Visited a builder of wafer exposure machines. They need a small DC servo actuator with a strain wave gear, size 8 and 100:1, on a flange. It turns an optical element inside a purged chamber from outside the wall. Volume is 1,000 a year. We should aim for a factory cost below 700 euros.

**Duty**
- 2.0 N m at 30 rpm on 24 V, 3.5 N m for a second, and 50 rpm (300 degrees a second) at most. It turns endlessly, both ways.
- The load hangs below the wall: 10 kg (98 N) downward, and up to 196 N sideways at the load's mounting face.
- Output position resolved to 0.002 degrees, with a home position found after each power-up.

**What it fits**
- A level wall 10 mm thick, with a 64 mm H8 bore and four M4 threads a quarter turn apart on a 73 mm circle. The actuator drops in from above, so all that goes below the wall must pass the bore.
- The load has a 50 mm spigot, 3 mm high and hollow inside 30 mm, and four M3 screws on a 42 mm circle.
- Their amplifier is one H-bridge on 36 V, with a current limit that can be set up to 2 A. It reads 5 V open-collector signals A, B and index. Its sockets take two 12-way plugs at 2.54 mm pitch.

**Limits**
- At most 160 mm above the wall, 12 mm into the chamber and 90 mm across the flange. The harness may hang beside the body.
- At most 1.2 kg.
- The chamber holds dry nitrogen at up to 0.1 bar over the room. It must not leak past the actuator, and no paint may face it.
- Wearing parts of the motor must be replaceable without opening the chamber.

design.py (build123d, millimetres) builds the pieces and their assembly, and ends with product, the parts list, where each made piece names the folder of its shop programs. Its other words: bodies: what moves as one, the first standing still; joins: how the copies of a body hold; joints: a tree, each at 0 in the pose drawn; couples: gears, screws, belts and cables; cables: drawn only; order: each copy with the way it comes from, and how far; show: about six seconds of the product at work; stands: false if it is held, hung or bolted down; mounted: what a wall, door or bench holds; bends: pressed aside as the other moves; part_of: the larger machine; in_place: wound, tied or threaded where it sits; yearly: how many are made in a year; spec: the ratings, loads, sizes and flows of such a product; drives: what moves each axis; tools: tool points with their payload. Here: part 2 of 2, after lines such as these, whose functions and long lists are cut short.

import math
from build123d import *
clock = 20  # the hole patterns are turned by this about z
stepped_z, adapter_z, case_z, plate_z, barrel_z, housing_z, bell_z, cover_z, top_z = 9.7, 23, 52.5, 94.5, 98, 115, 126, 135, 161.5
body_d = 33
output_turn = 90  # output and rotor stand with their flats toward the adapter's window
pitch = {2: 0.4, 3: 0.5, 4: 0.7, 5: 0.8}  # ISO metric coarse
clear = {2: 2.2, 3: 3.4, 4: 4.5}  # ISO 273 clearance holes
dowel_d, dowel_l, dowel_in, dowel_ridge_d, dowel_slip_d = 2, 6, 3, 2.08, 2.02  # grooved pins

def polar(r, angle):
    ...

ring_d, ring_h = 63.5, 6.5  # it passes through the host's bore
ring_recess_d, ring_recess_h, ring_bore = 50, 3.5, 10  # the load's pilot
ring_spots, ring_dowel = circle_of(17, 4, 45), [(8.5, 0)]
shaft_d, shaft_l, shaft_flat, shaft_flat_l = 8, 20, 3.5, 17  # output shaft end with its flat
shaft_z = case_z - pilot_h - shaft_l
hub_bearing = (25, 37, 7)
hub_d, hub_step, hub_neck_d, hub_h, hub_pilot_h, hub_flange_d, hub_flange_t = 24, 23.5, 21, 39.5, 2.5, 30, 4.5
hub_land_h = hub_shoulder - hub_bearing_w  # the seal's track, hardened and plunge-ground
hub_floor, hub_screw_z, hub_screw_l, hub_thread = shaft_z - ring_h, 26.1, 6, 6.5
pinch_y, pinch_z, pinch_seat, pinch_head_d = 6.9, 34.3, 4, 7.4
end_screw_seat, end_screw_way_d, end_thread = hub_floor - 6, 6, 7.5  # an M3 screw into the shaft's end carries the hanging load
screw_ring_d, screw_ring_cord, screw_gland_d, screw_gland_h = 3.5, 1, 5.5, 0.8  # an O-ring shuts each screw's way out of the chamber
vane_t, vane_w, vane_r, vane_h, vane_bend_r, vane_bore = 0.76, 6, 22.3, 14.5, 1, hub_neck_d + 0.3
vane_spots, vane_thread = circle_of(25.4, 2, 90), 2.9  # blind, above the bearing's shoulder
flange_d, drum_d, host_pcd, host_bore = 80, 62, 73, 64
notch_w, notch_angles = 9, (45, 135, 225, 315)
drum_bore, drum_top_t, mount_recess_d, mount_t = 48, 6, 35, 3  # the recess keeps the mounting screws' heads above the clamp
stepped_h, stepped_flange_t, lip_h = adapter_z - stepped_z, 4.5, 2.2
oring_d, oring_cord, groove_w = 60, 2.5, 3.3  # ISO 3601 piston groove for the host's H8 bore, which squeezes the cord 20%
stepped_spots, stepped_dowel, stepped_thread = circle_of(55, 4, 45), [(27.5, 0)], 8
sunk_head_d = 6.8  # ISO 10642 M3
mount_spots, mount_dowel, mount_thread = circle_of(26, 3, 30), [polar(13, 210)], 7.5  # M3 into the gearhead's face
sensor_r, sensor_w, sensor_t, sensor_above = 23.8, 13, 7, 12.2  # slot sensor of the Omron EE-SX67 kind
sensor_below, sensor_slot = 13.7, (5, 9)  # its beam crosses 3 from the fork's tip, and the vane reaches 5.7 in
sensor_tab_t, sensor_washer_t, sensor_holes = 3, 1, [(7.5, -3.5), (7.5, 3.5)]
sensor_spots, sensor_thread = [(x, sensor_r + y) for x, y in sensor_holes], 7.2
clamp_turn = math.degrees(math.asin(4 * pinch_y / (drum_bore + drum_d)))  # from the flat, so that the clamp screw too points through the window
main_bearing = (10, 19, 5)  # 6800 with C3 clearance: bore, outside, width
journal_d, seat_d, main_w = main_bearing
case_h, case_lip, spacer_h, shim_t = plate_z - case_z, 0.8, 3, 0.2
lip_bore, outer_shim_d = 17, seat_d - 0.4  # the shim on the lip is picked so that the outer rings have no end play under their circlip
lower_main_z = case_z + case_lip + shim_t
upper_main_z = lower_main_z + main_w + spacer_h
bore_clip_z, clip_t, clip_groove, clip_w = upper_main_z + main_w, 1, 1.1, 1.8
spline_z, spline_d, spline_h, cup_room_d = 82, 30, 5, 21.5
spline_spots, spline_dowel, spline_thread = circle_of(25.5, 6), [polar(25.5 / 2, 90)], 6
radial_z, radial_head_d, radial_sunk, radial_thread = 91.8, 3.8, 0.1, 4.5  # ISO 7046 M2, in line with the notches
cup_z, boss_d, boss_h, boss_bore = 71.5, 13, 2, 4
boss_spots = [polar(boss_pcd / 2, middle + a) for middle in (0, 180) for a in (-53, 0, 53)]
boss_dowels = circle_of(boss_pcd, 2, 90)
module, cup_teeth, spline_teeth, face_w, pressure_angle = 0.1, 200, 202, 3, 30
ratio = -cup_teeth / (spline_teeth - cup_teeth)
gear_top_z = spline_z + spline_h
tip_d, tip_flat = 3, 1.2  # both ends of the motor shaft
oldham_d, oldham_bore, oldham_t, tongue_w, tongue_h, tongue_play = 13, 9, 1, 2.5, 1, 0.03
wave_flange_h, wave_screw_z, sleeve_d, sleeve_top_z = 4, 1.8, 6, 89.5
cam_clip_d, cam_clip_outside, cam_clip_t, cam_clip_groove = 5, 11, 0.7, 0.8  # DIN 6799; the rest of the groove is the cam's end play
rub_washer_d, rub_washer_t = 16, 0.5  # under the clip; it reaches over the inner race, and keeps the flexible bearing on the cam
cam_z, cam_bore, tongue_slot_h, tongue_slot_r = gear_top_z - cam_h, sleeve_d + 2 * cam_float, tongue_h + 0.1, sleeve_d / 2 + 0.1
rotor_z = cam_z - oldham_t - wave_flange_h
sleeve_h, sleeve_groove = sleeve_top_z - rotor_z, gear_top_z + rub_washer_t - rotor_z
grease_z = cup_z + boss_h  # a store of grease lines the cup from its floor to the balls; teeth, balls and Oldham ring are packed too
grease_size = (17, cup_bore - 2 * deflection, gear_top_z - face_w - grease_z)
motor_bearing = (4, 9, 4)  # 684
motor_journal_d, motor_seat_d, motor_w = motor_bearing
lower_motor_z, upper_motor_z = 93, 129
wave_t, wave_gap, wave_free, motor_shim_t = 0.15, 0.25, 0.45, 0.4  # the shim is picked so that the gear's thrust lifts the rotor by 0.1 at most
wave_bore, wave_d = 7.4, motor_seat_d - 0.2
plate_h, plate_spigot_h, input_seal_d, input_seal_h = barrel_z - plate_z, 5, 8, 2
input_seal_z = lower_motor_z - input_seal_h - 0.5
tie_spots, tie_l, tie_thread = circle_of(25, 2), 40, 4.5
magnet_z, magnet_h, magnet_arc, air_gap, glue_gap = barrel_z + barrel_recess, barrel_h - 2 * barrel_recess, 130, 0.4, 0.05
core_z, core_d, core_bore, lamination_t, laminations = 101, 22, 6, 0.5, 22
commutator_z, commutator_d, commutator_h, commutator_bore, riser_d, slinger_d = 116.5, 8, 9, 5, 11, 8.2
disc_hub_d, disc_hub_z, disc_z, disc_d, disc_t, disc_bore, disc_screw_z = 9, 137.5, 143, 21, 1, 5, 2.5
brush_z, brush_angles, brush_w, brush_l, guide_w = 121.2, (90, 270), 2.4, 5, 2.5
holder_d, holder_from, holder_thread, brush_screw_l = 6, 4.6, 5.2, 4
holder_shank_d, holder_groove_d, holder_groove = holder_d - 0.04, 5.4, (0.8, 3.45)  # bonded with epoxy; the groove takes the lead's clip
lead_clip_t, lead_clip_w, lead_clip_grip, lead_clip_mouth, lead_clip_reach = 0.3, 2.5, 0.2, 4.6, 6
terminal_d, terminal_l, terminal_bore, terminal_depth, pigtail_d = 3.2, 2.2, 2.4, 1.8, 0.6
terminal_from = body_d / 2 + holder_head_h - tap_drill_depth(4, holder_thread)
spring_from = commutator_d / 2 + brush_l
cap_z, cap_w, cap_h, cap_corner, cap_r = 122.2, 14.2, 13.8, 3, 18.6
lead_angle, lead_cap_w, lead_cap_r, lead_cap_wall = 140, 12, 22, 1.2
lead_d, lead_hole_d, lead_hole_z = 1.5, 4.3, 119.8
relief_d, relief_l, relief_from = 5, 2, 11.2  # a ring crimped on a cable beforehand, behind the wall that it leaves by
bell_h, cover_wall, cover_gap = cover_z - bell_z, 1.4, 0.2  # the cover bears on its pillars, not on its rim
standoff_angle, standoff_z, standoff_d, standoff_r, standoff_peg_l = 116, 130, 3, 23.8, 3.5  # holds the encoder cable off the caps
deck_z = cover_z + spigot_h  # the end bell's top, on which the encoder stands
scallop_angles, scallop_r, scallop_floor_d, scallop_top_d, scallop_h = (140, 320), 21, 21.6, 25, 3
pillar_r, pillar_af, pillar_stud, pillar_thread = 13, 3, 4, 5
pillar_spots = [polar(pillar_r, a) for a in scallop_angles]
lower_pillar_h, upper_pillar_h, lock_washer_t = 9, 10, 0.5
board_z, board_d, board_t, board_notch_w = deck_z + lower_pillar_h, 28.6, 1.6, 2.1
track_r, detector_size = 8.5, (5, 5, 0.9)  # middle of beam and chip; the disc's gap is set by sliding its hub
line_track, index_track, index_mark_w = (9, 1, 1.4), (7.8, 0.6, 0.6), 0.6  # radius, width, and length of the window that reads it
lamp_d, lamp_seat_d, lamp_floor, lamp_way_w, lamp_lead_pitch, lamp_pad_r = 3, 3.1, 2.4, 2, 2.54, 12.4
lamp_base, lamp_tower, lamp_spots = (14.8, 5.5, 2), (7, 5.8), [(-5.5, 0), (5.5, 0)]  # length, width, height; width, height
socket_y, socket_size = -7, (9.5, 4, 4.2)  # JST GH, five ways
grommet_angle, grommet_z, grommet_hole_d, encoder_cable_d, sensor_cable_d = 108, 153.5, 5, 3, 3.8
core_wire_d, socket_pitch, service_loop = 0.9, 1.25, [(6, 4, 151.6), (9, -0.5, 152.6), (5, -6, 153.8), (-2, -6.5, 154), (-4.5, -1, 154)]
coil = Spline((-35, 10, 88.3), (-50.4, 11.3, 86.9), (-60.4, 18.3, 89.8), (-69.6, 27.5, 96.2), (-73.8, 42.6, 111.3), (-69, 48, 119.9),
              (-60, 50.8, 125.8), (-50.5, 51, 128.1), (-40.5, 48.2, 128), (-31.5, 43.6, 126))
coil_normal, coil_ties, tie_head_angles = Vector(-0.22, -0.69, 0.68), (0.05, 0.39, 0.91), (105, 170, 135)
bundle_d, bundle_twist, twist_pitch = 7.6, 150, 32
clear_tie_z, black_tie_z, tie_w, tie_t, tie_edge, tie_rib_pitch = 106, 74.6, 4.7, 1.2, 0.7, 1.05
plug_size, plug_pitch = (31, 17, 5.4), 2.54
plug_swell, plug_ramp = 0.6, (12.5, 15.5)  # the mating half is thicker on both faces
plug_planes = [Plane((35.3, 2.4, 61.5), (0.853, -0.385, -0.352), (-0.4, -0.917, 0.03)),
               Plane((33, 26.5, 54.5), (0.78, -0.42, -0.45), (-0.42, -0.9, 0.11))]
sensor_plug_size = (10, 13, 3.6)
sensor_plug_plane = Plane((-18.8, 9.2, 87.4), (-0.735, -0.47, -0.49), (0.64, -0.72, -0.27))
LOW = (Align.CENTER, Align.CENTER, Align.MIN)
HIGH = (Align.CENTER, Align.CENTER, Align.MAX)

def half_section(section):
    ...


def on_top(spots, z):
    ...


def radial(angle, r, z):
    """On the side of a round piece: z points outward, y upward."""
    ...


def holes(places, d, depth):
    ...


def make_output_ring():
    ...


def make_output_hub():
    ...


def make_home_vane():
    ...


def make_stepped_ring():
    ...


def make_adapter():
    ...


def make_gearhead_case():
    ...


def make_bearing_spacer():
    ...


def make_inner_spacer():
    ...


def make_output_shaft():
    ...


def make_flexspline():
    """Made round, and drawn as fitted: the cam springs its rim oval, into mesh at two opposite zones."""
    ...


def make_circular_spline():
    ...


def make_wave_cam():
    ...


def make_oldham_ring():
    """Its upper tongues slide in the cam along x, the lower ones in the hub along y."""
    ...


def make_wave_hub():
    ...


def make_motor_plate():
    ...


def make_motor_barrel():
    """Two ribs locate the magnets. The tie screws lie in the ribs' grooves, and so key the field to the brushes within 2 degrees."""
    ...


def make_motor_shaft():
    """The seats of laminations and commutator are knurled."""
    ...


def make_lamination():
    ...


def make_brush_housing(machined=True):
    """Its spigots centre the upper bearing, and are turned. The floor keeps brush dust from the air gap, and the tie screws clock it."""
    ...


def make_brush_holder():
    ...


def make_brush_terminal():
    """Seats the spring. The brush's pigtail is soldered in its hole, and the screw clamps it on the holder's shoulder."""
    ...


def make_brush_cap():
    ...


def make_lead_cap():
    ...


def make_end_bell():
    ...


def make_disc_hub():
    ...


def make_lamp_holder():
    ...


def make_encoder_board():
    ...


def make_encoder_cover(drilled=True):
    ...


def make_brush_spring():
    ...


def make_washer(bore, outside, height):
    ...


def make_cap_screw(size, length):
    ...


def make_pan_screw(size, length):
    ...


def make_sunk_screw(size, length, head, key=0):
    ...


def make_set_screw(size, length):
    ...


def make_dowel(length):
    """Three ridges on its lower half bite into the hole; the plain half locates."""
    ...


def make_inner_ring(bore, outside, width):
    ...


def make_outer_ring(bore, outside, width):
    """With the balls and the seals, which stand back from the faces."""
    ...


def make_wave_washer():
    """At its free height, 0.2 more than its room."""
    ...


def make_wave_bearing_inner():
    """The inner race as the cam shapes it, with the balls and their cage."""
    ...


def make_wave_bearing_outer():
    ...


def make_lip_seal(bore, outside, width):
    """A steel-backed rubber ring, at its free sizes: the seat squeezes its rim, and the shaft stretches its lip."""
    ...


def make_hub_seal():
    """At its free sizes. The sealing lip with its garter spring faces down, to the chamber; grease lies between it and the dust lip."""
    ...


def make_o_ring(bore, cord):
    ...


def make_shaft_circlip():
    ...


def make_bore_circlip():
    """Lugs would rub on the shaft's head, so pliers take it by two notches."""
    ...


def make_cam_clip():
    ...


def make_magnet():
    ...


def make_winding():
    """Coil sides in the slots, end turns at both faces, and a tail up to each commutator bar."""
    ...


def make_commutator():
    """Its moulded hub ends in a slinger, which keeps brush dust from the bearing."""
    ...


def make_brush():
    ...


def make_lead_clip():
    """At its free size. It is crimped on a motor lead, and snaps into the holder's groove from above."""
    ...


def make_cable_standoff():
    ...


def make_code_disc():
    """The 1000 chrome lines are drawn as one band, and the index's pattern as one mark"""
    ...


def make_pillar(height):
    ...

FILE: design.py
def make_lamp():
    with BuildPart() as part:
        Cylinder(lamp_d / 2, 3.4, align=LOW)
        fillet(part.edges().group_by(Axis.Z)[-1], 1)
        with Locations((-0.5, 0), (0.5, 0)):
            Cylinder(0.2, 1.6, align=HIGH)
    return part.part


def make_detector():
    with BuildPart() as part:
        Box(*detector_size, align=HIGH)
        for r, width, length in (line_track, index_track):  # a window over each track, both within the lamp's beam
            with Locations((0, track_r - r, -detector_size[2])):
                Box(length, width, 0.2, mode=Mode.SUBTRACT)
    return part.part


def make_board_socket():
    width, depth, height = socket_size
    with BuildPart() as part:
        Box(width, depth, height)
        with Locations((0, 0.5, 0)):
            Box(width - 2, depth - 1, height - 1.2, mode=Mode.SUBTRACT)
        with Locations((0, 0.5, height / 2)):
            Box(2.1, depth - 1, 2, mode=Mode.SUBTRACT)  # keyway
    return part.part


def make_board_plug():
    width, depth, height = socket_size
    with BuildPart() as part:
        with Locations((0, 1 - depth / 2, 0)):
            Box(width - 1.96, 5.7, height - 1.2, align=(Align.CENTER, Align.MIN, Align.CENTER))
            Box(2, 5.7, height / 2, align=(Align.CENTER, Align.MIN, Align.MIN))
    return part.part


def make_grommet():
    inner, bore = -cover_wall - 0.45, 0.9 * encoder_cable_d
    with BuildPart() as part:
        revolve(half_section([(bore, inner - 0.8), (6.2, inner - 0.8, 0.4), (6.2, inner), (grommet_hole_d, inner), (grommet_hole_d, -0.1),
                              (6.5, -0.1), (6.5, 1, 0.5), (bore, 1, 0.3)]), Axis.Z)
    return part.part


def make_home_sensor():
    with BuildPart() as part:
        with Locations((0, 0, -sensor_below)):
            Box(sensor_t, sensor_w, sensor_below + sensor_above - 3.7, align=LOW)
            Box(sensor_t, *sensor_slot, align=LOW, mode=Mode.SUBTRACT)  # the vane's way
        with Locations((-sensor_t / 2 + 1, 0, 0)):
            Box(1.2, sensor_w - 0.4, sensor_above, align=LOW)  # latch plate for the plug
        with Locations((-sensor_t / 2 + 1, 0, sensor_above - 1.8)):
            Box(1.2, 6, 1.4, mode=Mode.SUBTRACT)
        Box(11, sensor_w, sensor_tab_t, align=(Align.MIN, Align.CENTER, Align.MIN))
        holes(on_top(sensor_holes, sensor_tab_t), clear[3], sensor_tab_t)
        with BuildSketch(Plane.YZ):
            with Locations((0, sensor_above - 1.3)), GridLocations(plug_pitch, 0, 4, 1):
                SlotOverall(7.4, 1.6, rotation=90)
            with Locations((0, sensor_above + 1.1)), GridLocations(plug_pitch, 0, 4, 1):
                SlotOverall(1.6, 0.7, rotation=90, mode=Mode.SUBTRACT)
        extrude(amount=0.15, both=True)
    return part.part


def make_plug(size, ways, rows, swell=0.0):
    """A crimp housing along +x from its wire face, with a cavity for each contact and a keyway on its back."""
    length, width, thickness = size
    with BuildPart() as part:
        with BuildSketch(Plane.XZ):
            ramp = [(plug_ramp[0], thickness / 2), (plug_ramp[1], thickness / 2 + swell)] if swell else []
            face = [(0, thickness / 2), *ramp, (length, thickness / 2 + swell)]
            Polygon(*[(x, -z) for x, z in face], *reversed(face), align=None)
        extrude(amount=width / 2, both=True)
        chamfer(part.edges().group_by(Axis.X)[0] + part.edges().group_by(Axis.X)[-1], 0.25)
        for x in (0, length - 3):
            with BuildSketch(Plane.YZ.offset(x)):
                with GridLocations(plug_pitch, plug_pitch, ways, rows):
                    Rectangle(1.8, 1.8)
            extrude(amount=3, mode=Mode.SUBTRACT)
        with Locations((length, 0, -thickness / 2 - swell)):
            Box(length, 2, 0.8, mode=Mode.SUBTRACT)
    return part.part


def loop_outline(bulge_angle, bulge_at, bulge_r, more):
    """A band drawn taut round the body and round the cables beside it."""
    big, small = body_d / 2 + more, bulge_r + more
    turn = math.degrees(math.acos((big - small) / bulge_at))
    centre = Vector(polar(bulge_at, bulge_angle))
    on_body = [polar(big, bulge_angle + a) for a in (turn, 180, -turn)]
    on_cables = [centre + Vector(polar(small, bulge_angle + a)) for a in (-turn, 0, turn)]
    with BuildSketch() as sketch:
        with BuildLine():
            ThreePointArc(*on_body)
            Line(on_body[2], on_cables[0])
            ThreePointArc(*on_cables)
            Line(on_cables[2], on_body[0])
        make_face()
    return sketch.sketch


def make_body_tie(bulge, head_angle, head_r, ribbed):
    with BuildPart() as part:
        extrude(loop_outline(*bulge, tie_t), tie_w)
        if not ribbed:  # its smooth side is outward, between two raised edges
            extrude(Pos(Z=tie_edge) * (loop_outline(*bulge, 2 * tie_t) - loop_outline(*bulge, tie_t - 0.2)), tie_w - 2 * tie_edge, dir=(0, 0, 1), mode=Mode.SUBTRACT)
        with BuildSketch(Plane(radial(head_angle, head_r, tie_w / 2 + 0.8))):
            RectangleRounded(6, 7.5, 1.2)
        extrude(amount=4.5)
        extrude(loop_outline(*bulge, 0), 2 * tie_w, both=True, mode=Mode.SUBTRACT)
        if ribbed:
            angle, distance, r = bulge
            leaves = angle + math.degrees(math.acos((body_d / 2 - r) / distance))  # where the band leaves the body
            on_body = [radial(leaves + math.degrees(k * tie_rib_pitch / (body_d / 2 + tie_t)), body_d / 2 + tie_t, tie_w / 2) for k in range(52)]
            with Locations(*on_body, *[on_body[0] * Pos(-k * tie_rib_pitch, 0) for k in range(1, 11)]):
                Box(0.45, tie_w - 2 * tie_edge, 0.5, mode=Mode.SUBTRACT)
    return part.part


def make_coil_tie():
    with BuildPart() as part:
        with Locations((bundle_d / 2 + 2, 0)):
            Box(3.8, 4.4, 4.6)
        fillet(part.edges(), 0.6)
        Cylinder(bundle_d / 2 + 0.9, 2.5)
        Hole(bundle_d / 2)
        with PolarLocations(bundle_d / 2 + 0.9, 26, 45, 280):
            Box(0.4, 0.4, 1.7, mode=Mode.SUBTRACT)  # ribs
        with Locations((bundle_d / 2 + 4.5, 0)):
            Box(2.5, 0.9, 2.5)  # the cut tail
    return part.part


def make_marker():
    with BuildPart() as part:
        Cylinder(sensor_cable_d / 2 + 0.4, 10)
        Box(6, 0.4, 10, align=(Align.MIN, Align.CENTER, Align.CENTER))
        Hole(sensor_cable_d / 2 + 0.15)
    return part.part


# ================================================================ placing and wiring
def at(z, spot=(0, 0), turn=0):
    return Rot(Z=clock) * Pos(*spot, z) * Rot(Z=turn)


def beside(angle, r, z):
    return Rot(Z=clock) * radial(angle, r, z)


def on_shaft(z, spot=(0, 0)):
    return at(z, turn=output_turn) * Pos(spot)


def on_hub(z, spot=(0, 0)):
    return at(z, turn=output_turn + clamp_turn) * Pos(spot)


FLIP = Rot(X=180)
lead_clip_r, plug_in_z = holder_from + sum(holder_groove) / 2, board_z + board_t + socket_size[2] / 2


def coil_frame(share):
    """Across the coil at this share of its length: x out of the loop, y toward its front, z along the cables."""
    return Plane(coil @ share, coil_normal.cross(coil % share), coil % share)


def strand(angle, offset, steps, lay=None):
    """Points of one cable in the coil, whose bundle twists on its way round. lay: the start angle of a lead of the twisted pair."""
    points = []
    for share in (k / steps for k in range(steps + 1)):
        slack = 0 if lay is None else 2 * max(0, math.sin(math.pi * (share - coil_ties[1]) / (coil_ties[2] - coil_ties[1]))) ** 2
        spot = Vector(polar(offset + slack, angle - bundle_twist * share))
        if lay is not None:
            spot += Vector(polar(lead_d / 2, lay + 360 * share * coil.length / twist_pitch))
        points.append(coil_frame(share).from_local_coords(spot))
    return points


def cable(d, colour, *points):
    return {"d": d, "finish": f"{colour} plastic", "through": [["frame", [round(v, 2) for v in Vector(p)]] for p in points]}


def inside(x, y, z):
    return at(z, (x, y)).position


def around(angle, r, z, across=0):
    return (beside(angle, r, z) * Pos(across, 0)).position


def into(plane, ways, way, row, lead_up):
    """The last points of a wire that ends on a plug's contact."""
    return [plane.from_local_coords((x, (way - (ways - 1) / 2) * plug_pitch, row * plug_pitch / 2)) for x in (-lead_up, 0, 3)]


def motor_lead(colour, side, from_holder):
    gap = side * 0.8
    through_cap = [around(lead_angle, r, z, gap) for r, z in ((12.4, lead_hole_z + 1), (16, lead_hole_z - 0.5), (18.3, 115.2))]
    under_clear_tie = [around(lead_angle - 1, 18, 111, gap), around(lead_angle - 2, 17.9, 106.5, gap), (-19.5, 8.8 - gap, 100.3), (-27, 9.5 - gap, 94.8)]
    behind = [(-18, 38.7 + gap, 123.5), (-3.5, 30.5 + gap, 116), (9, 20.5 + gap, 103), around(9 + 2.6 * side, 19.5, 90), around(4 + 2.6 * side, 18.6, 80),
              around(4 + 2.6 * side, 18.8, 74.5), (22.5, 7.3 + gap, 69.3)]
    return cable(lead_d, colour, *from_holder, *through_cap, *under_clear_tie, *strand(130, 2.3, 22, 90 + 90 * side), *behind, *into(plug_planes[0], 6, 5, -side, 5))


def encoder_core(colour, place):
    """From the board's plug round the service loop into the jacket. place: -2 (pin 5) to 2 (pin 1) across the plug."""
    from_plug = [inside(place * socket_pitch, socket_y + y, plug_in_z) for y in (4.2, 6.7)]
    loop = [inside(x, y, z - place * core_wire_d) for x, y, z in service_loop]
    across, above = polar(core_wire_d, 72 * place)
    return cable(core_wire_d, colour, *from_plug, *loop, *[around(grommet_angle, r, grommet_z - above, across) for r in (relief_from - 4, relief_from)])


marker_planes = [Plane((-26.3, 13.6, 86.2), (0, 0, -1), (0.8, 0.6, 0)), Plane((-21.2, 38, 119.5), (0.6, 0.8, 0), (0.7, -0.52, -0.49)),
                 Plane((-13, 31, 112.4), (0.7, 0.7, 0), (0.56, -0.56, -0.61))]
encoder_cable_end, sensor_cable_start, sensor_cable_end = around(21, 18.6, 76), Vector(-8, 25, 105.1), Vector(21, 29, 58)


def through_marker(plane):
    return [plane.from_local_coords((0, 0, z)) for z in (-5, 0, 5)]


if __name__ == "__main__":
    lamination, dowel, magnet, holder, brush, spring = make_lamination(), make_dowel(dowel_l), make_magnet(), make_brush_holder(), make_brush(), make_brush_spring()
    brush_cap, coil_tie, marker, plug = make_brush_cap(), make_coil_tie(), make_marker(), make_plug(plug_size, 6, 2, plug_swell)
    assembly = Compound(children=[
        at(adapter_z) * make_adapter(),  # Adapter-1
        at(stepped_z) * make_stepped_ring(),  # Stepped ring-1
        at(stepped_z + lip_h + groove_w / 2) * make_o_ring(oring_d, oring_cord),  # O-ring-1
        *[at(adapter_z - screw_gland_h / 2, spot) * make_o_ring(screw_ring_d, screw_ring_cord) for spot in stepped_spots],  # Screw O-ring
        at(shaft_z - screw_gland_h / 2) * make_o_ring(screw_ring_d, screw_ring_cord),  # Screw O-ring-5
        at(stepped_z) * make_hub_seal(),  # Hub seal-1
        *[at(stepped_z, spot) * FLIP * make_sunk_screw(3, 20, sunk_head_d, key=2) for spot in stepped_spots],  # Stepped ring screw
        on_hub(0) * make_output_ring(),  # Output ring-1
        *[on_hub(ring_recess_h, spot) * FLIP * make_cap_screw(3, 8) for spot in ring_spots],  # Output ring screw
        on_hub(ring_h) * make_output_hub(),  # Output hub-1
        at(ring_h + hub_land_h) * make_inner_ring(*hub_bearing),  # Hub bearing inner-1
        at(ring_h + hub_land_h) * make_outer_ring(*hub_bearing),  # Hub bearing outer-1
        beside(output_turn, shaft_flat + hub_screw_l, ring_h + hub_screw_z) * make_set_screw(3, hub_screw_l),  # Hub set screw-1
        on_hub(ring_h, (0, -pinch_y)) * radial(0, pinch_seat, pinch_z) * make_cap_screw(4, 10),  # Hub clamp screw-1
        on_hub(ring_h + end_screw_seat) * FLIP * make_cap_screw(3, 12),  # Hub end screw-1
        on_hub(ring_h + hub_step) * make_home_vane(),  # Home vane-1
        *[on_hub(ring_h + hub_step + vane_t, spot) * make_cap_screw(2, 3) for spot in vane_spots],  # Vane screw
        at(case_z, (0, sensor_r)) * make_home_sensor(),  # Home sensor-1
        *[at(case_z + sensor_tab_t, spot) * make_washer(3.1, 5.6, sensor_washer_t) for spot in sensor_spots],  # Sensor washer
        *[at(case_z + sensor_tab_t + sensor_washer_t, spot) * make_pan_screw(3, 8) for spot in sensor_spots],  # Sensor screw
        on_hub(ring_h + dowel_in, ring_dowel[0]) * FLIP * dowel,  # Dowel-1
        at(adapter_z - dowel_in, stepped_dowel[0]) * dowel,  # Dowel-2
        at(case_z + dowel_in, mount_dowel[0]) * FLIP * dowel,  # Dowel-3
        at(spline_z - dowel_in, spline_dowel[0]) * dowel,  # Dowel-4
        *[at(case_z - mount_t, spot) * FLIP * make_cap_screw(3, 8) for spot in mount_spots],  # Mounting screw
        at(case_z) * make_gearhead_case(),  # Gearhead case-1
        on_shaft(shaft_z) * make_output_shaft(),  # Output shaft-1
        *[at(z) * make_inner_ring(*main_bearing) for z in (lower_main_z, upper_main_z)],  # Output bearing inner
        *[at(z) * make_outer_ring(*main_bearing) for z in (lower_main_z, upper_main_z)],  # Output bearing outer
        at(lower_main_z + main_w) * make_bearing_spacer(),  # Bearing spacer-1
        at(lower_main_z + main_w) * make_inner_spacer(),  # Inner spacer-1
        at(lower_main_z - shim_t) * make_washer(journal_d + 0.1, 13, shim_t),  # Shim-1
        at(case_z + case_lip) * make_washer(lip_bore, outer_shim_d, shim_t),  # Outer shim-1
        at(lower_main_z - shim_t - clip_t) * make_shaft_circlip(),  # Shaft circlip-1
        at(bore_clip_z) * make_bore_circlip(),  # Bore circlip-1
        *[on_shaft(cup_z - dowel_in, spot) * make_dowel(dowel_in + boss_h) for spot in boss_dowels],  # Boss dowel
        on_shaft(cup_z) * make_flexspline(),  # Flexspline-1
        *[on_shaft(cup_z + boss_h, spot) * make_cap_screw(2, 5) for spot in boss_spots],  # Flexspline screw
        at(spline_z) * make_circular_spline(),  # Circular spline-1
        *[at(gear_top_z, spot) * make_cap_screw(2, 10) for spot in spline_spots],  # Spline screw
        at(grease_z) * make_washer(*grease_size),  # Gear grease-1
        on_shaft(rotor_z) * make_wave_hub(),  # Wave generator hub-1
        on_shaft(cam_z - oldham_t) * make_oldham_ring(),  # Oldham ring-1
        on_shaft(cam_z) * make_wave_cam(),  # Wave generator cam-1
        on_shaft(gear_top_z) * make_washer(sleeve_d + 0.1, rub_washer_d, rub_washer_t),  # Rub washer-1
        on_shaft(rotor_z + sleeve_groove + cam_clip_groove - cam_clip_t) * make_cam_clip(),  # Cam clip-1
        on_shaft(gear_top_z - face_w) * make_wave_bearing_inner(),  # Wave bearing inner-1
        on_shaft(gear_top_z - face_w) * make_wave_bearing_outer(),  # Wave bearing outer-1
        *[beside(output_turn, tip_flat + 3, z) * make_set_screw(2, 3) for z in (rotor_z + wave_screw_z, disc_hub_z + disc_screw_z)],  # Rotor set screw
        *[beside(a, body_d / 2 - radial_sunk, radial_z) * make_sunk_screw(2, 5, radial_head_d) for a in notch_angles],  # Case screw
        at(plate_z) * make_motor_plate(),  # Motor plate-1
        at(input_seal_z + input_seal_h) * FLIP * make_lip_seal(motor_journal_d, input_seal_d, input_seal_h),  # Input seal-1
        on_shaft(rotor_z) * make_motor_shaft(),  # Motor shaft-1
        *[at(z) * make_inner_ring(*motor_bearing) for z in (lower_motor_z, upper_motor_z)],  # Motor bearing inner
        *[at(z) * make_outer_ring(*motor_bearing) for z in (lower_motor_z, upper_motor_z)],  # Motor bearing outer
        at(upper_motor_z + motor_w) * make_wave_washer(),  # Wave washer-1
        at(upper_motor_z + motor_w + wave_gap) * make_washer(wave_bore, wave_d, motor_shim_t),  # Motor shim-1
        *[at(core_z + k * lamination_t) * lamination for k in range(laminations)],  # Lamination
        at(core_z) * make_winding(),  # Winding-1
        at(commutator_z) * make_commutator(),  # Commutator-1
        at(barrel_z) * make_motor_barrel(),  # Motor barrel-1
        *[at(magnet_z, turn=a - magnet_arc / 2) * magnet for a in brush_angles],  # Magnet
        at(housing_z) * make_brush_housing(),  # Brush housing-1
        *[beside(a, holder_from, brush_z) * holder for a in brush_angles],  # Brush holder
        *[at(0, polar(lead_clip_r, a)) * radial(brush_angles[0], 0, brush_z) * make_lead_clip() for a in brush_angles],  # Lead clip
        *[beside(a, 0, brush_z) * brush for a in brush_angles],  # Brush
        *[beside(a, spring_from, brush_z) * spring for a in brush_angles],  # Brush spring

        *[beside(a, terminal_from, brush_z) * make_brush_terminal() for a in brush_angles],  # Brush terminal
        *[beside(a, terminal_from + terminal_l + brush_screw_l, brush_z) * make_set_screw(4, brush_screw_l) for a in brush_angles],  # Brush screw
        *[beside(a, 0, cap_z) * brush_cap for a in brush_angles],  # Brush cap
        beside(lead_angle, 0, cap_z) * make_lead_cap(),  # Lead cap-1
        at(bell_z) * make_end_bell(),  # End bell-1
        beside(standoff_angle, body_d / 2, standoff_z) * make_cable_standoff(),  # Cable stand-off-1
        *[at(deck_z, spot) * make_cap_screw(2, tie_l) for spot in tie_spots],  # Tie screw
        at(deck_z, (0, -track_r)) * make_lamp_holder(),  # Lamp holder-1
        *[at(deck_z + lamp_base[2], (x, y - track_r)) * make_cap_screw(2, 6) for x, y in lamp_spots],  # Lamp holder screw
        at(deck_z + lamp_floor, (0, -track_r)) * make_lamp(),  # Encoder LED-1
        on_shaft(disc_hub_z) * make_disc_hub(),  # Disc hub-1
        at(disc_z) * make_code_disc(),  # Code disc-1
        *[at(deck_z, spot) * make_pillar(lower_pillar_h) for spot in pillar_spots],  # Board pillar
        at(board_z) * make_encoder_board(),  # Encoder board-1
        at(board_z, (0, -track_r)) * make_detector(),  # Photodetector-1
        at(plug_in_z, (0, socket_y)) * make_board_socket(),  # Board socket-1
        at(plug_in_z, (0, socket_y)) * make_board_plug(),  # Board plug-1
        *[at(board_z + board_t, spot) * make_pillar(upper_pillar_h) for spot in pillar_spots],  # Cover pillar
        at(cover_z) * make_encoder_cover(),  # Encoder cover-1
        *[at(top_z - scallop_h, spot) * make_washer(2.1, 4.4, lock_washer_t) for spot in pillar_spots],  # Cover washer
        *[at(top_z - scallop_h + lock_washer_t, spot) * make_pan_screw(2, 5) for spot in pillar_spots],  # Cover screw
        beside(grommet_angle, body_d / 2, grommet_z) * make_grommet(),  # Grommet-1
        *[beside(a, relief_from, z) * make_washer(2.8, relief_d, relief_l) for a, z in ((lead_angle, lead_hole_z + 1), (grommet_angle, grommet_z))],  # Relief ring
        Pos(Z=clear_tie_z) * make_body_tie((147, 15.5, 5.6), 20, 17, ribbed=True),  # Clear tie-1
        Pos(Z=black_tie_z) * make_body_tie((33, 15, 6), 27, 19.6, ribbed=False),  # Black tie-1
        *[coil_frame(share).location * Rot(Z=turn) * coil_tie for share, turn in zip(coil_ties, tie_head_angles)],  # Coil tie
        *[plane.location * marker for plane in marker_planes],  # Cable marker
        *[plane.location * plug for plane in plug_planes],  # Harness plug
        sensor_plug_plane.location * make_plug(sensor_plug_size, 4, 1),  # Sensor plug-1
    ])


def copies(name, count):
    return [f"{name}-{k + 1}" for k in range(count)]


def made(folder, material, finish, **more):
    return {"folder": folder, "material": material, "finish": finish, **more}


def bought(name, material, finish, grams, **more):
    return {"bought": name, "material": material, "finish": finish, "grams": grams, **more}


def m2(male, start, end):
    return {"male": male, "d": 2, "pitch": pitch[2], "from": [0, 0, start], "to": [0, 0, end]}


def pillar(height):
    return bought(f"hexagon standoff M2 x {height}, male-female", "brass", "brass", 0.5, threads=[m2(True, 0, -pillar_stud), m2(False, height, height - pillar_thread)])


def put(names, way=None, travel=30):
    step = {"put": [names] if isinstance(names, str) else names}
    return {**step, "from": way, "travel": travel} if way else step


def outward(angle):
    return [*polar(1, clock + angle), 0]


def bearing(kind, k):
    return [f"{kind} bearing inner-{k}", f"{kind} bearing outer-{k}"]


ABOVE, BELOW = [0, 0, 1], [0, 0, -1]
ALUMINIUM, ALLOY_STEEL = "aluminium 6061-T6", "alloy steel 42CrMo4"
GLOSS_BLACK = "black paint"
WAVE_BEARING = "flexible thin-section ball bearing 14.4 x 19.3 x 3"
ENCODER_CORES = ("#7a4020", "red", "yellow", "green", "blue")

product = {
    "name": "RH-8 strain wave servo actuator on a flanged adapter",
    "yearly": 1000,
    "pieces": {
        "Adapter": made("adapter", ALUMINIUM, "aluminium"),
        "Stepped ring": made("stepped_ring", "brass C360", "brass"),
        "Output ring": made("output_ring", "stainless steel 303", "stainless steel"),
        "Output hub": made("output_hub", "stainless steel 420", "stainless steel"),
        "Home vane": made("home_vane", "stainless steel 304", "stainless steel"),
        "Gearhead case": made("gearhead_case", ALUMINIUM, GLOSS_BLACK),
        "Bearing spacer": made("bearing_spacer", "stainless steel 303", "stainless steel"),
        "Inner spacer": made("inner_spacer", "stainless steel 303", "stainless steel"),
        "Output shaft": made("output_shaft", ALLOY_STEEL, "steel"),
        "Flexspline": made("flexspline", ALLOY_STEEL, "steel", flexible=True),
        "Circular spline": made("circular_spline", "ductile iron", "steel"),
        "Wave generator cam": made("wave_cam", ALLOY_STEEL, "steel"),
        "Wave generator hub": made("wave_hub", "stainless steel 303", "stainless steel"),
        "Oldham ring": made("oldham_ring", "phosphor bronze", "bronze"),
        "Motor plate": made("motor_plate", ALUMINIUM, "aluminium"),
        "Motor barrel": made("motor_barrel", "mild steel S235", GLOSS_BLACK),
        "Motor shaft": made("motor_shaft", "stainless steel 420", "stainless steel"),
        "Lamination": made("lamination", "electrical steel M400-50A", "steel"),  # from strip that is insulated on both faces
        "Brush housing": made("brush_housing", "PBT-GF30 V0", "black plastic"),
        "Brush holder": made("brush_holder", "brass C360", "brass"),
        "Brush terminal": made("brush_terminal", "brass C360", "brass"),
        "Brush spring": made("brush_spring", "stainless steel 304", "stainless steel"),
        "Brush cap": made("brush_cap", "TPU", "black plastic"),
        "Lead cap": made("lead_cap", "PC-ABS", "black plastic"),
        "End bell": made("end_bell", ALUMINIUM, GLOSS_BLACK),
        "Disc hub": made("disc_hub", ALUMINIUM, "aluminium"),
        "Lamp holder": made("lamp_holder", "PC-ABS", "black plastic"),
        "Encoder board": made("encoder_board", "FR4", "green"),
        "Encoder cover": made("encoder_cover", "PC-ABS", "black plastic"),
        "Output bearing inner": {"bought": "BEARING 6800"},
        "Output bearing outer": {"bought": "BEARING 6800"},
        "Hub bearing inner": {"bought": "BEARING 6805"},
        "Hub bearing outer": {"bought": "BEARING 6805"},
        "Motor bearing inner": {"bought": "BEARING 684"},
        "Motor bearing outer": {"bought": "BEARING 684"},
        "Wave bearing inner": bought(WAVE_BEARING, "steel", "steel", 1),
        "Wave bearing outer": bought(WAVE_BEARING, "steel", "steel", 0.6, flexible=True),
        "Rub washer": bought("shim washer 6 x 16 x 0.5", "steel", "steel", 0.7),
        "Cam clip": {"bought": "DIN6799 5"},
        "Gear grease": bought("lithium grease for strain wave gears, NLGI 2, of the SK-2 kind", "grease", "#6f8f4f plastic", 0.6),
        "Wave washer": bought("wave washer 7.4 x 8.8 x 0.15, 0.45 high when free, 7 N at 0.25", "spring steel", "steel", 0.02, flexible=True),
        "Motor shim": bought("shim washer 7.4 x 8.8 x 0.4, from a set in steps of 0.05", "steel", "steel", 0.06),
        "Shim": bought("shim washer 10 x 13 x 0.2, from a set in steps of 0.02", "steel", "steel", 0.1),
        "Outer shim": bought("shim washer 17 x 18.6 x 0.2, from a set of 0.05 to 0.55 in steps of 0.02", "steel", "steel", 0.07),
        "Shaft circlip": bought("circlip DIN 471 10 x 1", "spring steel", "blackened steel", 0.4, flexible=True),
        "Bore circlip": bought("circlip without lugs for a 19 bore, 1.8 x 1", "spring steel", "blackened steel", 0.8, flexible=True),
        "O-ring": {"bought": "ORING 60x2.5", "finish": "black rubber"},
        "Screw O-ring": {"bought": "ORING 3.5x1", "finish": "black rubber"},
        "Hub seal": bought("shaft seal DIN 3760 AS 24 x 35 x 7, with garter spring, 0.5 bar, filled with PFPE grease", "rubber FKM", "black rubber", 6),
        "Input seal": bought("shaft seal G 4 x 8 x 2", "rubber NBR", "black rubber", 0.2),
        "Magnet": bought("arc magnet, bonded NdFeB of 0.68 T, 26.7 x 22.8 x 13, 130 degrees", "magnet", "dark grey paint", 4.2),
        "Winding": bought("enamelled copper wire 0.18, armature winding of 9 x 104 turns, 24 V 10 ohm", "copper", "copper", 13),
        "Commutator": bought("commutator, 9 bars, 8 x 5 x 9", "copper", "copper", 1.6),
        "Brush": bought("metal-graphite brush 2.4 x 2.4 x 5 with pigtail", "graphite", "dark grey paint", 0.1),
        "Lead clip": bought("crimp terminal clip for a 6 mm brush holder, 3 A", "phosphor bronze", "bronze", 0.15, flexible=True),
        "Code disc": bought("glass code disc 21 x 5 x 1, 1000 lines at radius 9, index at radius 7.8", "glass", "clear", 0.8),
        "Encoder LED": bought("infrared point-source LED, 3 mm, collimated, 1.3 V 0.03 W", "plastic", "clear", 0.1),
        "Photodetector": bought("phased-array encoder chip, optical QFN-32 5 x 5, differential photodiodes, outputs A, B and index, 5 V", "plastic", "black plastic", 0.1),
        "Board socket": bought("socket JST SM05B-GHS-TB", "PA6", "white plastic", 0.2),
        "Board plug": bought("plug JST GHR-05V-S", "PA6", "white plastic", 0.1),
        "Board pillar": pillar(lower_pillar_h),
        "Cover pillar": pillar(upper_pillar_h),
        "Grommet": bought("strain relief grommet 3 x 5", "rubber", "black rubber", 0.1),
        "Cable stand-off": bought("push-in stand-off clip for a 3 mm cable", "PA6", "black plastic", 0.1),
        "Relief ring": bought("crimp ring for a 3 mm cable's strain relief, 5 x 2", "brass", "brass", 0.2),
        "Home sensor": bought("slot photomicrosensor, slot 5 x 9, with side tab, 5 to 24 V", "plastic", "black plastic", 3),
        "Sensor plug": bought("sensor plug, 4 ways, 2.54 pitch", "PA6", "black plastic", 0.8),
        "Harness plug": bought("crimp plug, 12 ways, 2.54 pitch, 3 A", "PA6", "#2a2a2a plastic", 4),
        "Clear tie": bought("cable tie 4.7 x 150", "PA6", "#c9d3da plastic", 0.9, flexible=True),
        "Black tie": bought("cable tie 4.7 x 150, black", "PA6", "black plastic", 0.9, flexible=True),
        "Coil tie": bought("cable tie 2.5 x 100", "PA6", "#e2e7e7 plastic", 0.2, flexible=True),
        "Cable marker": bought("cable marker tag", "PVC", "#f0d020 plastic", 0.1),
        "Dowel": bought("half-length grooved pin 2 x 6", "steel", "steel", 0.15),
        "Boss dowel": bought("half-length grooved pin 2 x 5", "steel", "steel", 0.12),
        # The screws of cover and sensor have lock washers; all others, and the pillars, go in with thread-locker
        "Stepped ring screw": {"bought": "ISO10642 M3x20"},
        "Output ring screw": {"bought": "ISO4762 M3x8"},
        "Mounting screw": {"bought": "ISO4762 M3x8"},
        "Sensor screw": {"bought": "ISO7045 M3x8"},
        "Sensor washer": bought("lock washer DIN 7980 M3", "steel", "steel", 0.1),
        "Vane screw": {"bought": "ISO4762 M2x3"},
        "Flexspline screw": {"bought": "ISO4762 M2x5"},
        "Spline screw": {"bought": "ISO4762 M2x10"},
        "Tie screw": {"bought": "ISO4762 M2x40"},
        "Lamp holder screw": {"bought": "ISO4762 M2x6"},
        "Cover screw": {"bought": "ISO7045 M2x5", "finish": "blackened steel"},
        "Cover washer": bought("lock washer DIN 127 M2", "steel", "blackened steel", 0.04),
        "Case screw": bought("countersunk cross-recess screw ISO 7046 M2 x 5", "steel", "blackened steel", 0.15, threads=[m2(True, -0.9, -5)]),
        "Hub set screw": {"bought": "ISO4026 M3x6"},
        "Hub clamp screw": {"bought": "ISO4762 M4x10"},
        "Hub end screw": {"bought": "ISO4762 M3x12"},
        "Rotor set screw": {"bought": "ISO4026 M2x3"},
        "Brush screw": {"bought": "ISO4026 M4x4"},
    },
    "bodies": {
        "frame": ["Adapter-1"],
        "output": ["Output shaft-1", "Flexspline-1", "Wave bearing outer-1", "Shim-1", "Shaft circlip-1", "Output hub-1", "Home vane-1",
                   "Output ring-1", "Dowel-1", *copies("Output bearing inner", 2), *copies("Flexspline screw", 6), *copies("Vane screw", 2),
                   *copies("Output ring screw", 4), *copies("Boss dowel", 2), "Hub set screw-1", "Hub clamp screw-1", "Hub end screw-1", "Screw O-ring-5",
                   "Hub bearing inner-1", "Inner spacer-1", "Gear grease-1"],
        "rotor": ["Motor shaft-1", "Winding-1", "Commutator-1", "Wave generator cam-1", "Wave bearing inner-1", "Disc hub-1", "Code disc-1",
                  "Wave generator hub-1", "Oldham ring-1", "Rub washer-1", "Cam clip-1",
                  *copies("Lamination", laminations), *copies("Motor bearing inner", 2), *copies("Rotor set screw", 2)],
    },
    "joins": [
        ["Output hub-1", "Output shaft-1", "clamp"], ["Hub bearing inner-1", "Output hub-1", "press"],
        *[[name, "Output shaft-1", "press"] for name in copies("Output bearing inner", 2)],
        *[[name, "Motor shaft-1", "press"] for name in [*copies("Motor bearing inner", 2), *copies("Lamination", laminations), "Commutator-1"]],
        *[[f"Lamination-{k}", f"Lamination-{k + 1}", "glue"] for k in range(1, laminations)],  # a bonded stack
        ["Winding-1", "Lamination-1", "glue"],  # varnished, over an epoxy coat that insulates the slots and isn't drawn
        ["Winding-1", "Commutator-1", "solder"],
        *[[name, "Motor barrel-1", "glue"] for name in copies("Magnet", 2)],
        *[[name, "Brush housing-1", "glue"] for name in [*copies("Brush holder", 2), "Lead cap-1"]],
        *[[f"{name}-{k}", f"Brush holder-{k}", "snap"] for name in ("Brush cap", "Lead clip") for k in (1, 2)], ["Cable stand-off-1", "End bell-1", "press"],
        ["Wave bearing inner-1", "Wave generator cam-1", "press"], ["Wave bearing outer-1", "Flexspline-1", "press"],
        ["Input seal-1", "Motor plate-1", "press"], ["Hub seal-1", "Stepped ring-1", "press"],
        ["Dowel-1", "Output hub-1", "press"], ["Dowel-2", "Stepped ring-1", "press"],
        ["Dowel-3", "Gearhead case-1", "press"], ["Dowel-4", "Gearhead case-1", "press"],
        *[[name, "Output shaft-1", "press"] for name in copies("Boss dowel", 2)],
        ["Code disc-1", "Disc hub-1", "glue"], ["Encoder LED-1", "Lamp holder-1", "glue"],
        ["Photodetector-1", "Encoder board-1", "solder"], ["Board socket-1", "Encoder board-1", "solder"],
        ["Board plug-1", "Board socket-1", "press"],  # it latches in its socket, and a finger frees it
        ["Clear tie-1", "Motor barrel-1", "tie"], ["Black tie-1", "Gearhead case-1", "tie"],
    ],
    "joints": [
        {"name": "output", "type": "hinge", "on": "frame", "moves": "output", "at": [0, 0, upper_main_z], "axis": [0, 0, 1]},
        {"name": "motor", "type": "hinge", "on": "frame", "moves": "rotor", "at": [0, 0, core_z], "axis": [0, 0, 1]},
    ],
    "couples": [{"follows": "motor", "drive": "output", "ratio": ratio, "between": ["Wave generator cam-1", "Flexspline-1"]}],
    "bends": [["Wave bearing outer-1", "Wave bearing inner-1"]],  # the oval of race and cup travels with the cam, but is drawn fixed in them
    "drives": [{"joint": "output", "by": ["Magnet-1", "Winding-1"], "rated": 2.0, "peak": 3.5, "speed": 300, "brake": False}],
    "tools": [{"on": "Output ring-1", "at": [0, 0, 0], "payload_kg": 10}],
    # Rails, all from the host's servo amplifier; its stop circuit opens the armature rail and leaves the encoder powered:
    #   armature, from a current-limited H-bridge on a 36 V bus: Harness plug-1, white and black leads, lead clips, brush holders, terminals, pigtails,
    #     brushes, commutator. Hot (12 ohm, 1 V at the brushes) and with 58% of its torque reaching the output, the motor takes 24 V and 0.8 A for
    #     2.0 N m at 30 rpm, 33 V for that torque at 50 rpm, and 1.4 A, the bridge's limit for a second, for 3.5 N m;
    #   encoder, 5 V, 40 mA: Harness plug-1, five-core cable (5 V, 0 V, open-collector A, B, Z, on ways 1 to 5 of both plugs), Board plug-1;
    #     the board feeds the LED by two leads;
    #   home sensor, 5 to 24 V, 35 mA: Harness plug-2, four-core cable (+, L, output, 0 V), Sensor plug-1, which lies unplugged and is pushed on for use.
    # There is no brake and no fan.
    "cables": [
        motor_lead("white", -1, [inside(x - lead_clip_reach, lead_clip_r, brush_z) for x in (2.5, 0)]),
        motor_lead("black", 1, [*[inside(x - lead_clip_reach, -lead_clip_r, brush_z) for x in (2.5, 0)], inside(-9.5, -2.5, brush_z), inside(-7.8, 3.5, brush_z)]),
        # The pigtails have 2 mm of slack for wear, and are drawn straight
        *[{**cable(pigtail_d, "bare", around(a, spring_from, brush_z), around(a, terminal_from + terminal_l, brush_z)), "finish": "copper"} for a in brush_angles],
        *[encoder_core(colour, place) for place, colour in enumerate(reversed(ENCODER_CORES), -2)],
        cable(encoder_cable_d, "black", around(grommet_angle, relief_from, grommet_z), around(grommet_angle, body_d / 2, grommet_z), around(grommet_angle + 2, 22, 148.5),
              around(grommet_angle + 5, standoff_r, 139), *[around(standoff_angle, standoff_r, standoff_z + z) for z in (2, -2)], around(standoff_angle, 22.6, 119.5),
              (-13.9, 13.2, 112), (-14.4, 11.5, 106), (-18, 12, 99),
              (-26, 12.5, 93), *strand(232, 2.2, 11), (-19, 36, 123.5), (-5.5, 28.5, 114), (4, 22.5, 100), around(24, 19.3, 86), encoder_cable_end),
        *[cable(core_wire_d, colour, encoder_cable_end, encoder_cable_end + Vector(0.9, -0.4, -4), Vector(19, 9.6, 65 + 0.6 * way), *into(plug_planes[0], 6, way, 1, 5))
          for way, colour in enumerate(ENCODER_CORES)],
        cable(sensor_cable_d, "black", sensor_cable_end, (8, 28.5, 71), (-8, 24.5, 82.5), *through_marker(marker_planes[0])[::-1], *strand(5, 1.8, 16)[1:],
              *through_marker(marker_planes[1]), *through_marker(marker_planes[2]), sensor_cable_start),
        *[cable(core_wire_d, colour, *ends) for way, colour in enumerate(("#7a4020", "red", "white", "blue"))
          for ends in ([sensor_cable_end, *into(plug_planes[1], 6, way + 1, 1, 4)],
                       [sensor_cable_start, (-8.3, 20, 97.3), *into(sensor_plug_plane, 4, way, 0, 3)])],
        *[cable(0.5, colour, inside(side * 0.5, -track_r, deck_z + 1.2), inside(side * 0.5, -track_r - 2.6, deck_z + 1.4),
                inside(side * 0.9, -lamp_pad_r - 0.4, deck_z + 4), inside(side * lamp_lead_pitch / 2, -lamp_pad_r, board_z))
          for side, colour in ((-1, "black"), (1, "red"))],
    ],
    "order": [
        {"group": "spindle", "steps": [put("Output shaft-1"), put(copies("Boss dowel", 2), ABOVE), put(bearing("Output", 2), BELOW, 45), put("Inner spacer-1", BELOW, 40),
                                       put("Bearing spacer-1", BELOW, 40), put(bearing("Output", 1), BELOW, 35), put("Shim-1", BELOW), put("Shaft circlip-1", BELOW)]},
        {"group": "stack", "steps": [put("Lamination-1"), *[put(name, ABOVE, 10) for name in copies("Lamination", laminations)[1:]]]},
        {"group": "armature", "steps": [put("Motor shaft-1"), put("@stack", ABOVE, 50), put("Commutator-1", ABOVE, 35),
                                        {"put": ["Winding-1"], "in_place": "wound"}, put(bearing("Motor", 1), BELOW), put(bearing("Motor", 2), ABOVE)]},
        {"group": "field", "steps": [put("Motor barrel-1"), put(copies("Magnet", 2), ABOVE)]},  # set flush with the shoulders on a plug, and magnetised in the barrel
        {"group": "brush gear", "steps": [put("Brush housing-1"), *[put(f"Brush holder-{k}", outward(a)) for k, a in enumerate(brush_angles, 1)],
                                          put("Relief ring-1", ABOVE), put(copies("Lead clip", 2), ABOVE)]},  # ring and clips come crimped on the leads
        {"group": "cam", "steps": [put("Wave generator cam-1"), put(bearing("Wave", 1), ABOVE)]},
        {"group": "wave generator", "steps": [put("Wave generator hub-1"), put("Oldham ring-1", ABOVE), put("@cam", ABOVE), put("Rub washer-1", ABOVE),
                                              put("Cam clip-1", outward(output_turn + 180))]},
        {"group": "code wheel", "steps": [put("Disc hub-1"), put("Code disc-1", ABOVE)]},
        {"group": "board", "steps": [put("Encoder board-1"), put("Photodetector-1", BELOW), put("Board socket-1", ABOVE)]},
        {"group": "cover", "steps": [put("Encoder cover-1"), put("Grommet-1", outward(grommet_angle)), put("Relief ring-2", BELOW)]},  # the cable is threaded before its plugs
        {"group": "motor", "steps": [
            put("Motor plate-1"), put("Input seal-1", ABOVE), put("@armature", ABOVE), put("@field", ABOVE, 55), put("@brush gear", ABOVE, 40),
            put("Wave washer-1", ABOVE), put("Motor shim-1", ABOVE), put("End bell-1", ABOVE), put(copies("Tie screw", 2), ABOVE, 50),
            # Brush, spring and terminal go in as one, strung on the pigtail
            *[put(f"{name}-{k}", outward(a)) for k, a in enumerate(brush_angles, 1) for name in ("Brush", "Brush spring", "Brush terminal", "Brush screw", "Brush cap")],
            put("Lead cap-1", outward(lead_angle)), put("Cable stand-off-1", outward(standoff_angle)),
            put(copies("Board pillar", 2), ABOVE), put("Lamp holder-1", ABOVE), put("Encoder LED-1", ABOVE), put(copies("Lamp holder screw", 2), ABOVE), put("@code wheel", ABOVE),
            put("Rotor set screw-2", outward(output_turn)), put("@board", ABOVE), put(copies("Cover pillar", 2), ABOVE),
            {"put": ["Board plug-1"], "path": [[*polar(3.5, clock + 90), 0], [0, 0, 20]]}, put("@cover", ABOVE), put(copies("Cover washer", 2), ABOVE),
            put(copies("Cover screw", 2), ABOVE), put("@wave generator", BELOW), put("Rotor set screw-1", outward(output_turn))]},
        {"group": "hub", "steps": [put("Output hub-1"), put(bearing("Hub", 1), BELOW), put("Dowel-1", BELOW), put("Screw O-ring-5", ABOVE),
                                   put("Home vane-1", ABOVE), put(copies("Vane screw", 2), ABOVE)]},
        {"group": "chamber plug", "steps": [put("Stepped ring-1"), put("Dowel-2", ABOVE), put("Hub seal-1", BELOW), put("O-ring-1", BELOW),
                                            put(copies("Screw O-ring", 4), ABOVE)]},
        put("Gearhead case-1"), put("Dowel-3", BELOW), put("Dowel-4", ABOVE), put("Outer shim-1", ABOVE, 45), put("@spindle", ABOVE, 70), put("Bore circlip-1", ABOVE, 35),
        put("Flexspline-1", ABOVE), *[put(copies("Flexspline screw", 6)[k::3], ABOVE) for k in range(3)],
        put("Circular spline-1", ABOVE), put(copies("Spline screw", 6), ABOVE), put("Gear grease-1", ABOVE),
        # The motor turns slowly as its cam springs the cup oval; an even no-load current shows that both sides mesh.
        put("@motor", ABOVE), *[put(f"Case screw-{k}", outward(a)) for k, a in enumerate(notch_angles, 1)],
        put("Adapter-1", BELOW), put(copies("Mounting screw", 3), BELOW, 45), put("@hub", BELOW), put("Hub set screw-1", outward(output_turn), 35),
        put("Hub end screw-1", BELOW, 40), put("Hub clamp screw-1", outward(output_turn + clamp_turn), 45),
        put("@chamber plug", BELOW), put(copies("Stepped ring screw", 4), BELOW), put("Output ring-1", BELOW), put(copies("Output ring screw", 4), BELOW),
        put("Home sensor-1", outward(90)), put(copies("Sensor washer", 2), ABOVE), put(copies("Sensor screw", 2), ABOVE),
        {"put": ["Clear tie-1", "Black tie-1", *copies("Coil tie", 3)], "in_place": "tied"},
        put(copies("Cable marker", 3), [-1, 1, 0]), put(copies("Harness plug", 2), [1, 0, 0]), put("Sensor plug-1", [-1, -1, 0]),
    ],
    "show": [{"move": {"output": 180}, "seconds": 1.5}, {"move": {"output": 90}, "seconds": 1}, {"move": {"output": 360}, "seconds": 1.5},
             {"move": {"output": 0}, "seconds": 2, "steady": True}],
    "stands": False,
    "mounted": ["Stepped ring-1"],
    "part_of": "beam matching unit of a wafer stepper",
    "spec": {
        "grams": 900,
        "volts": 24,
        "loads": [{"joint": "output", "newton_metres": 3.5}, {"on": "Output ring-1", "newtons": 98, "way": [0, 0, -1]},
                  {"on": "Output ring-1", "newtons": 196, "way": [1, 0, 0], "at": [0, 0, 0]}],
        "mates": [["Stepped ring-1", f"PCD {host_pcd}"]],
    },
}
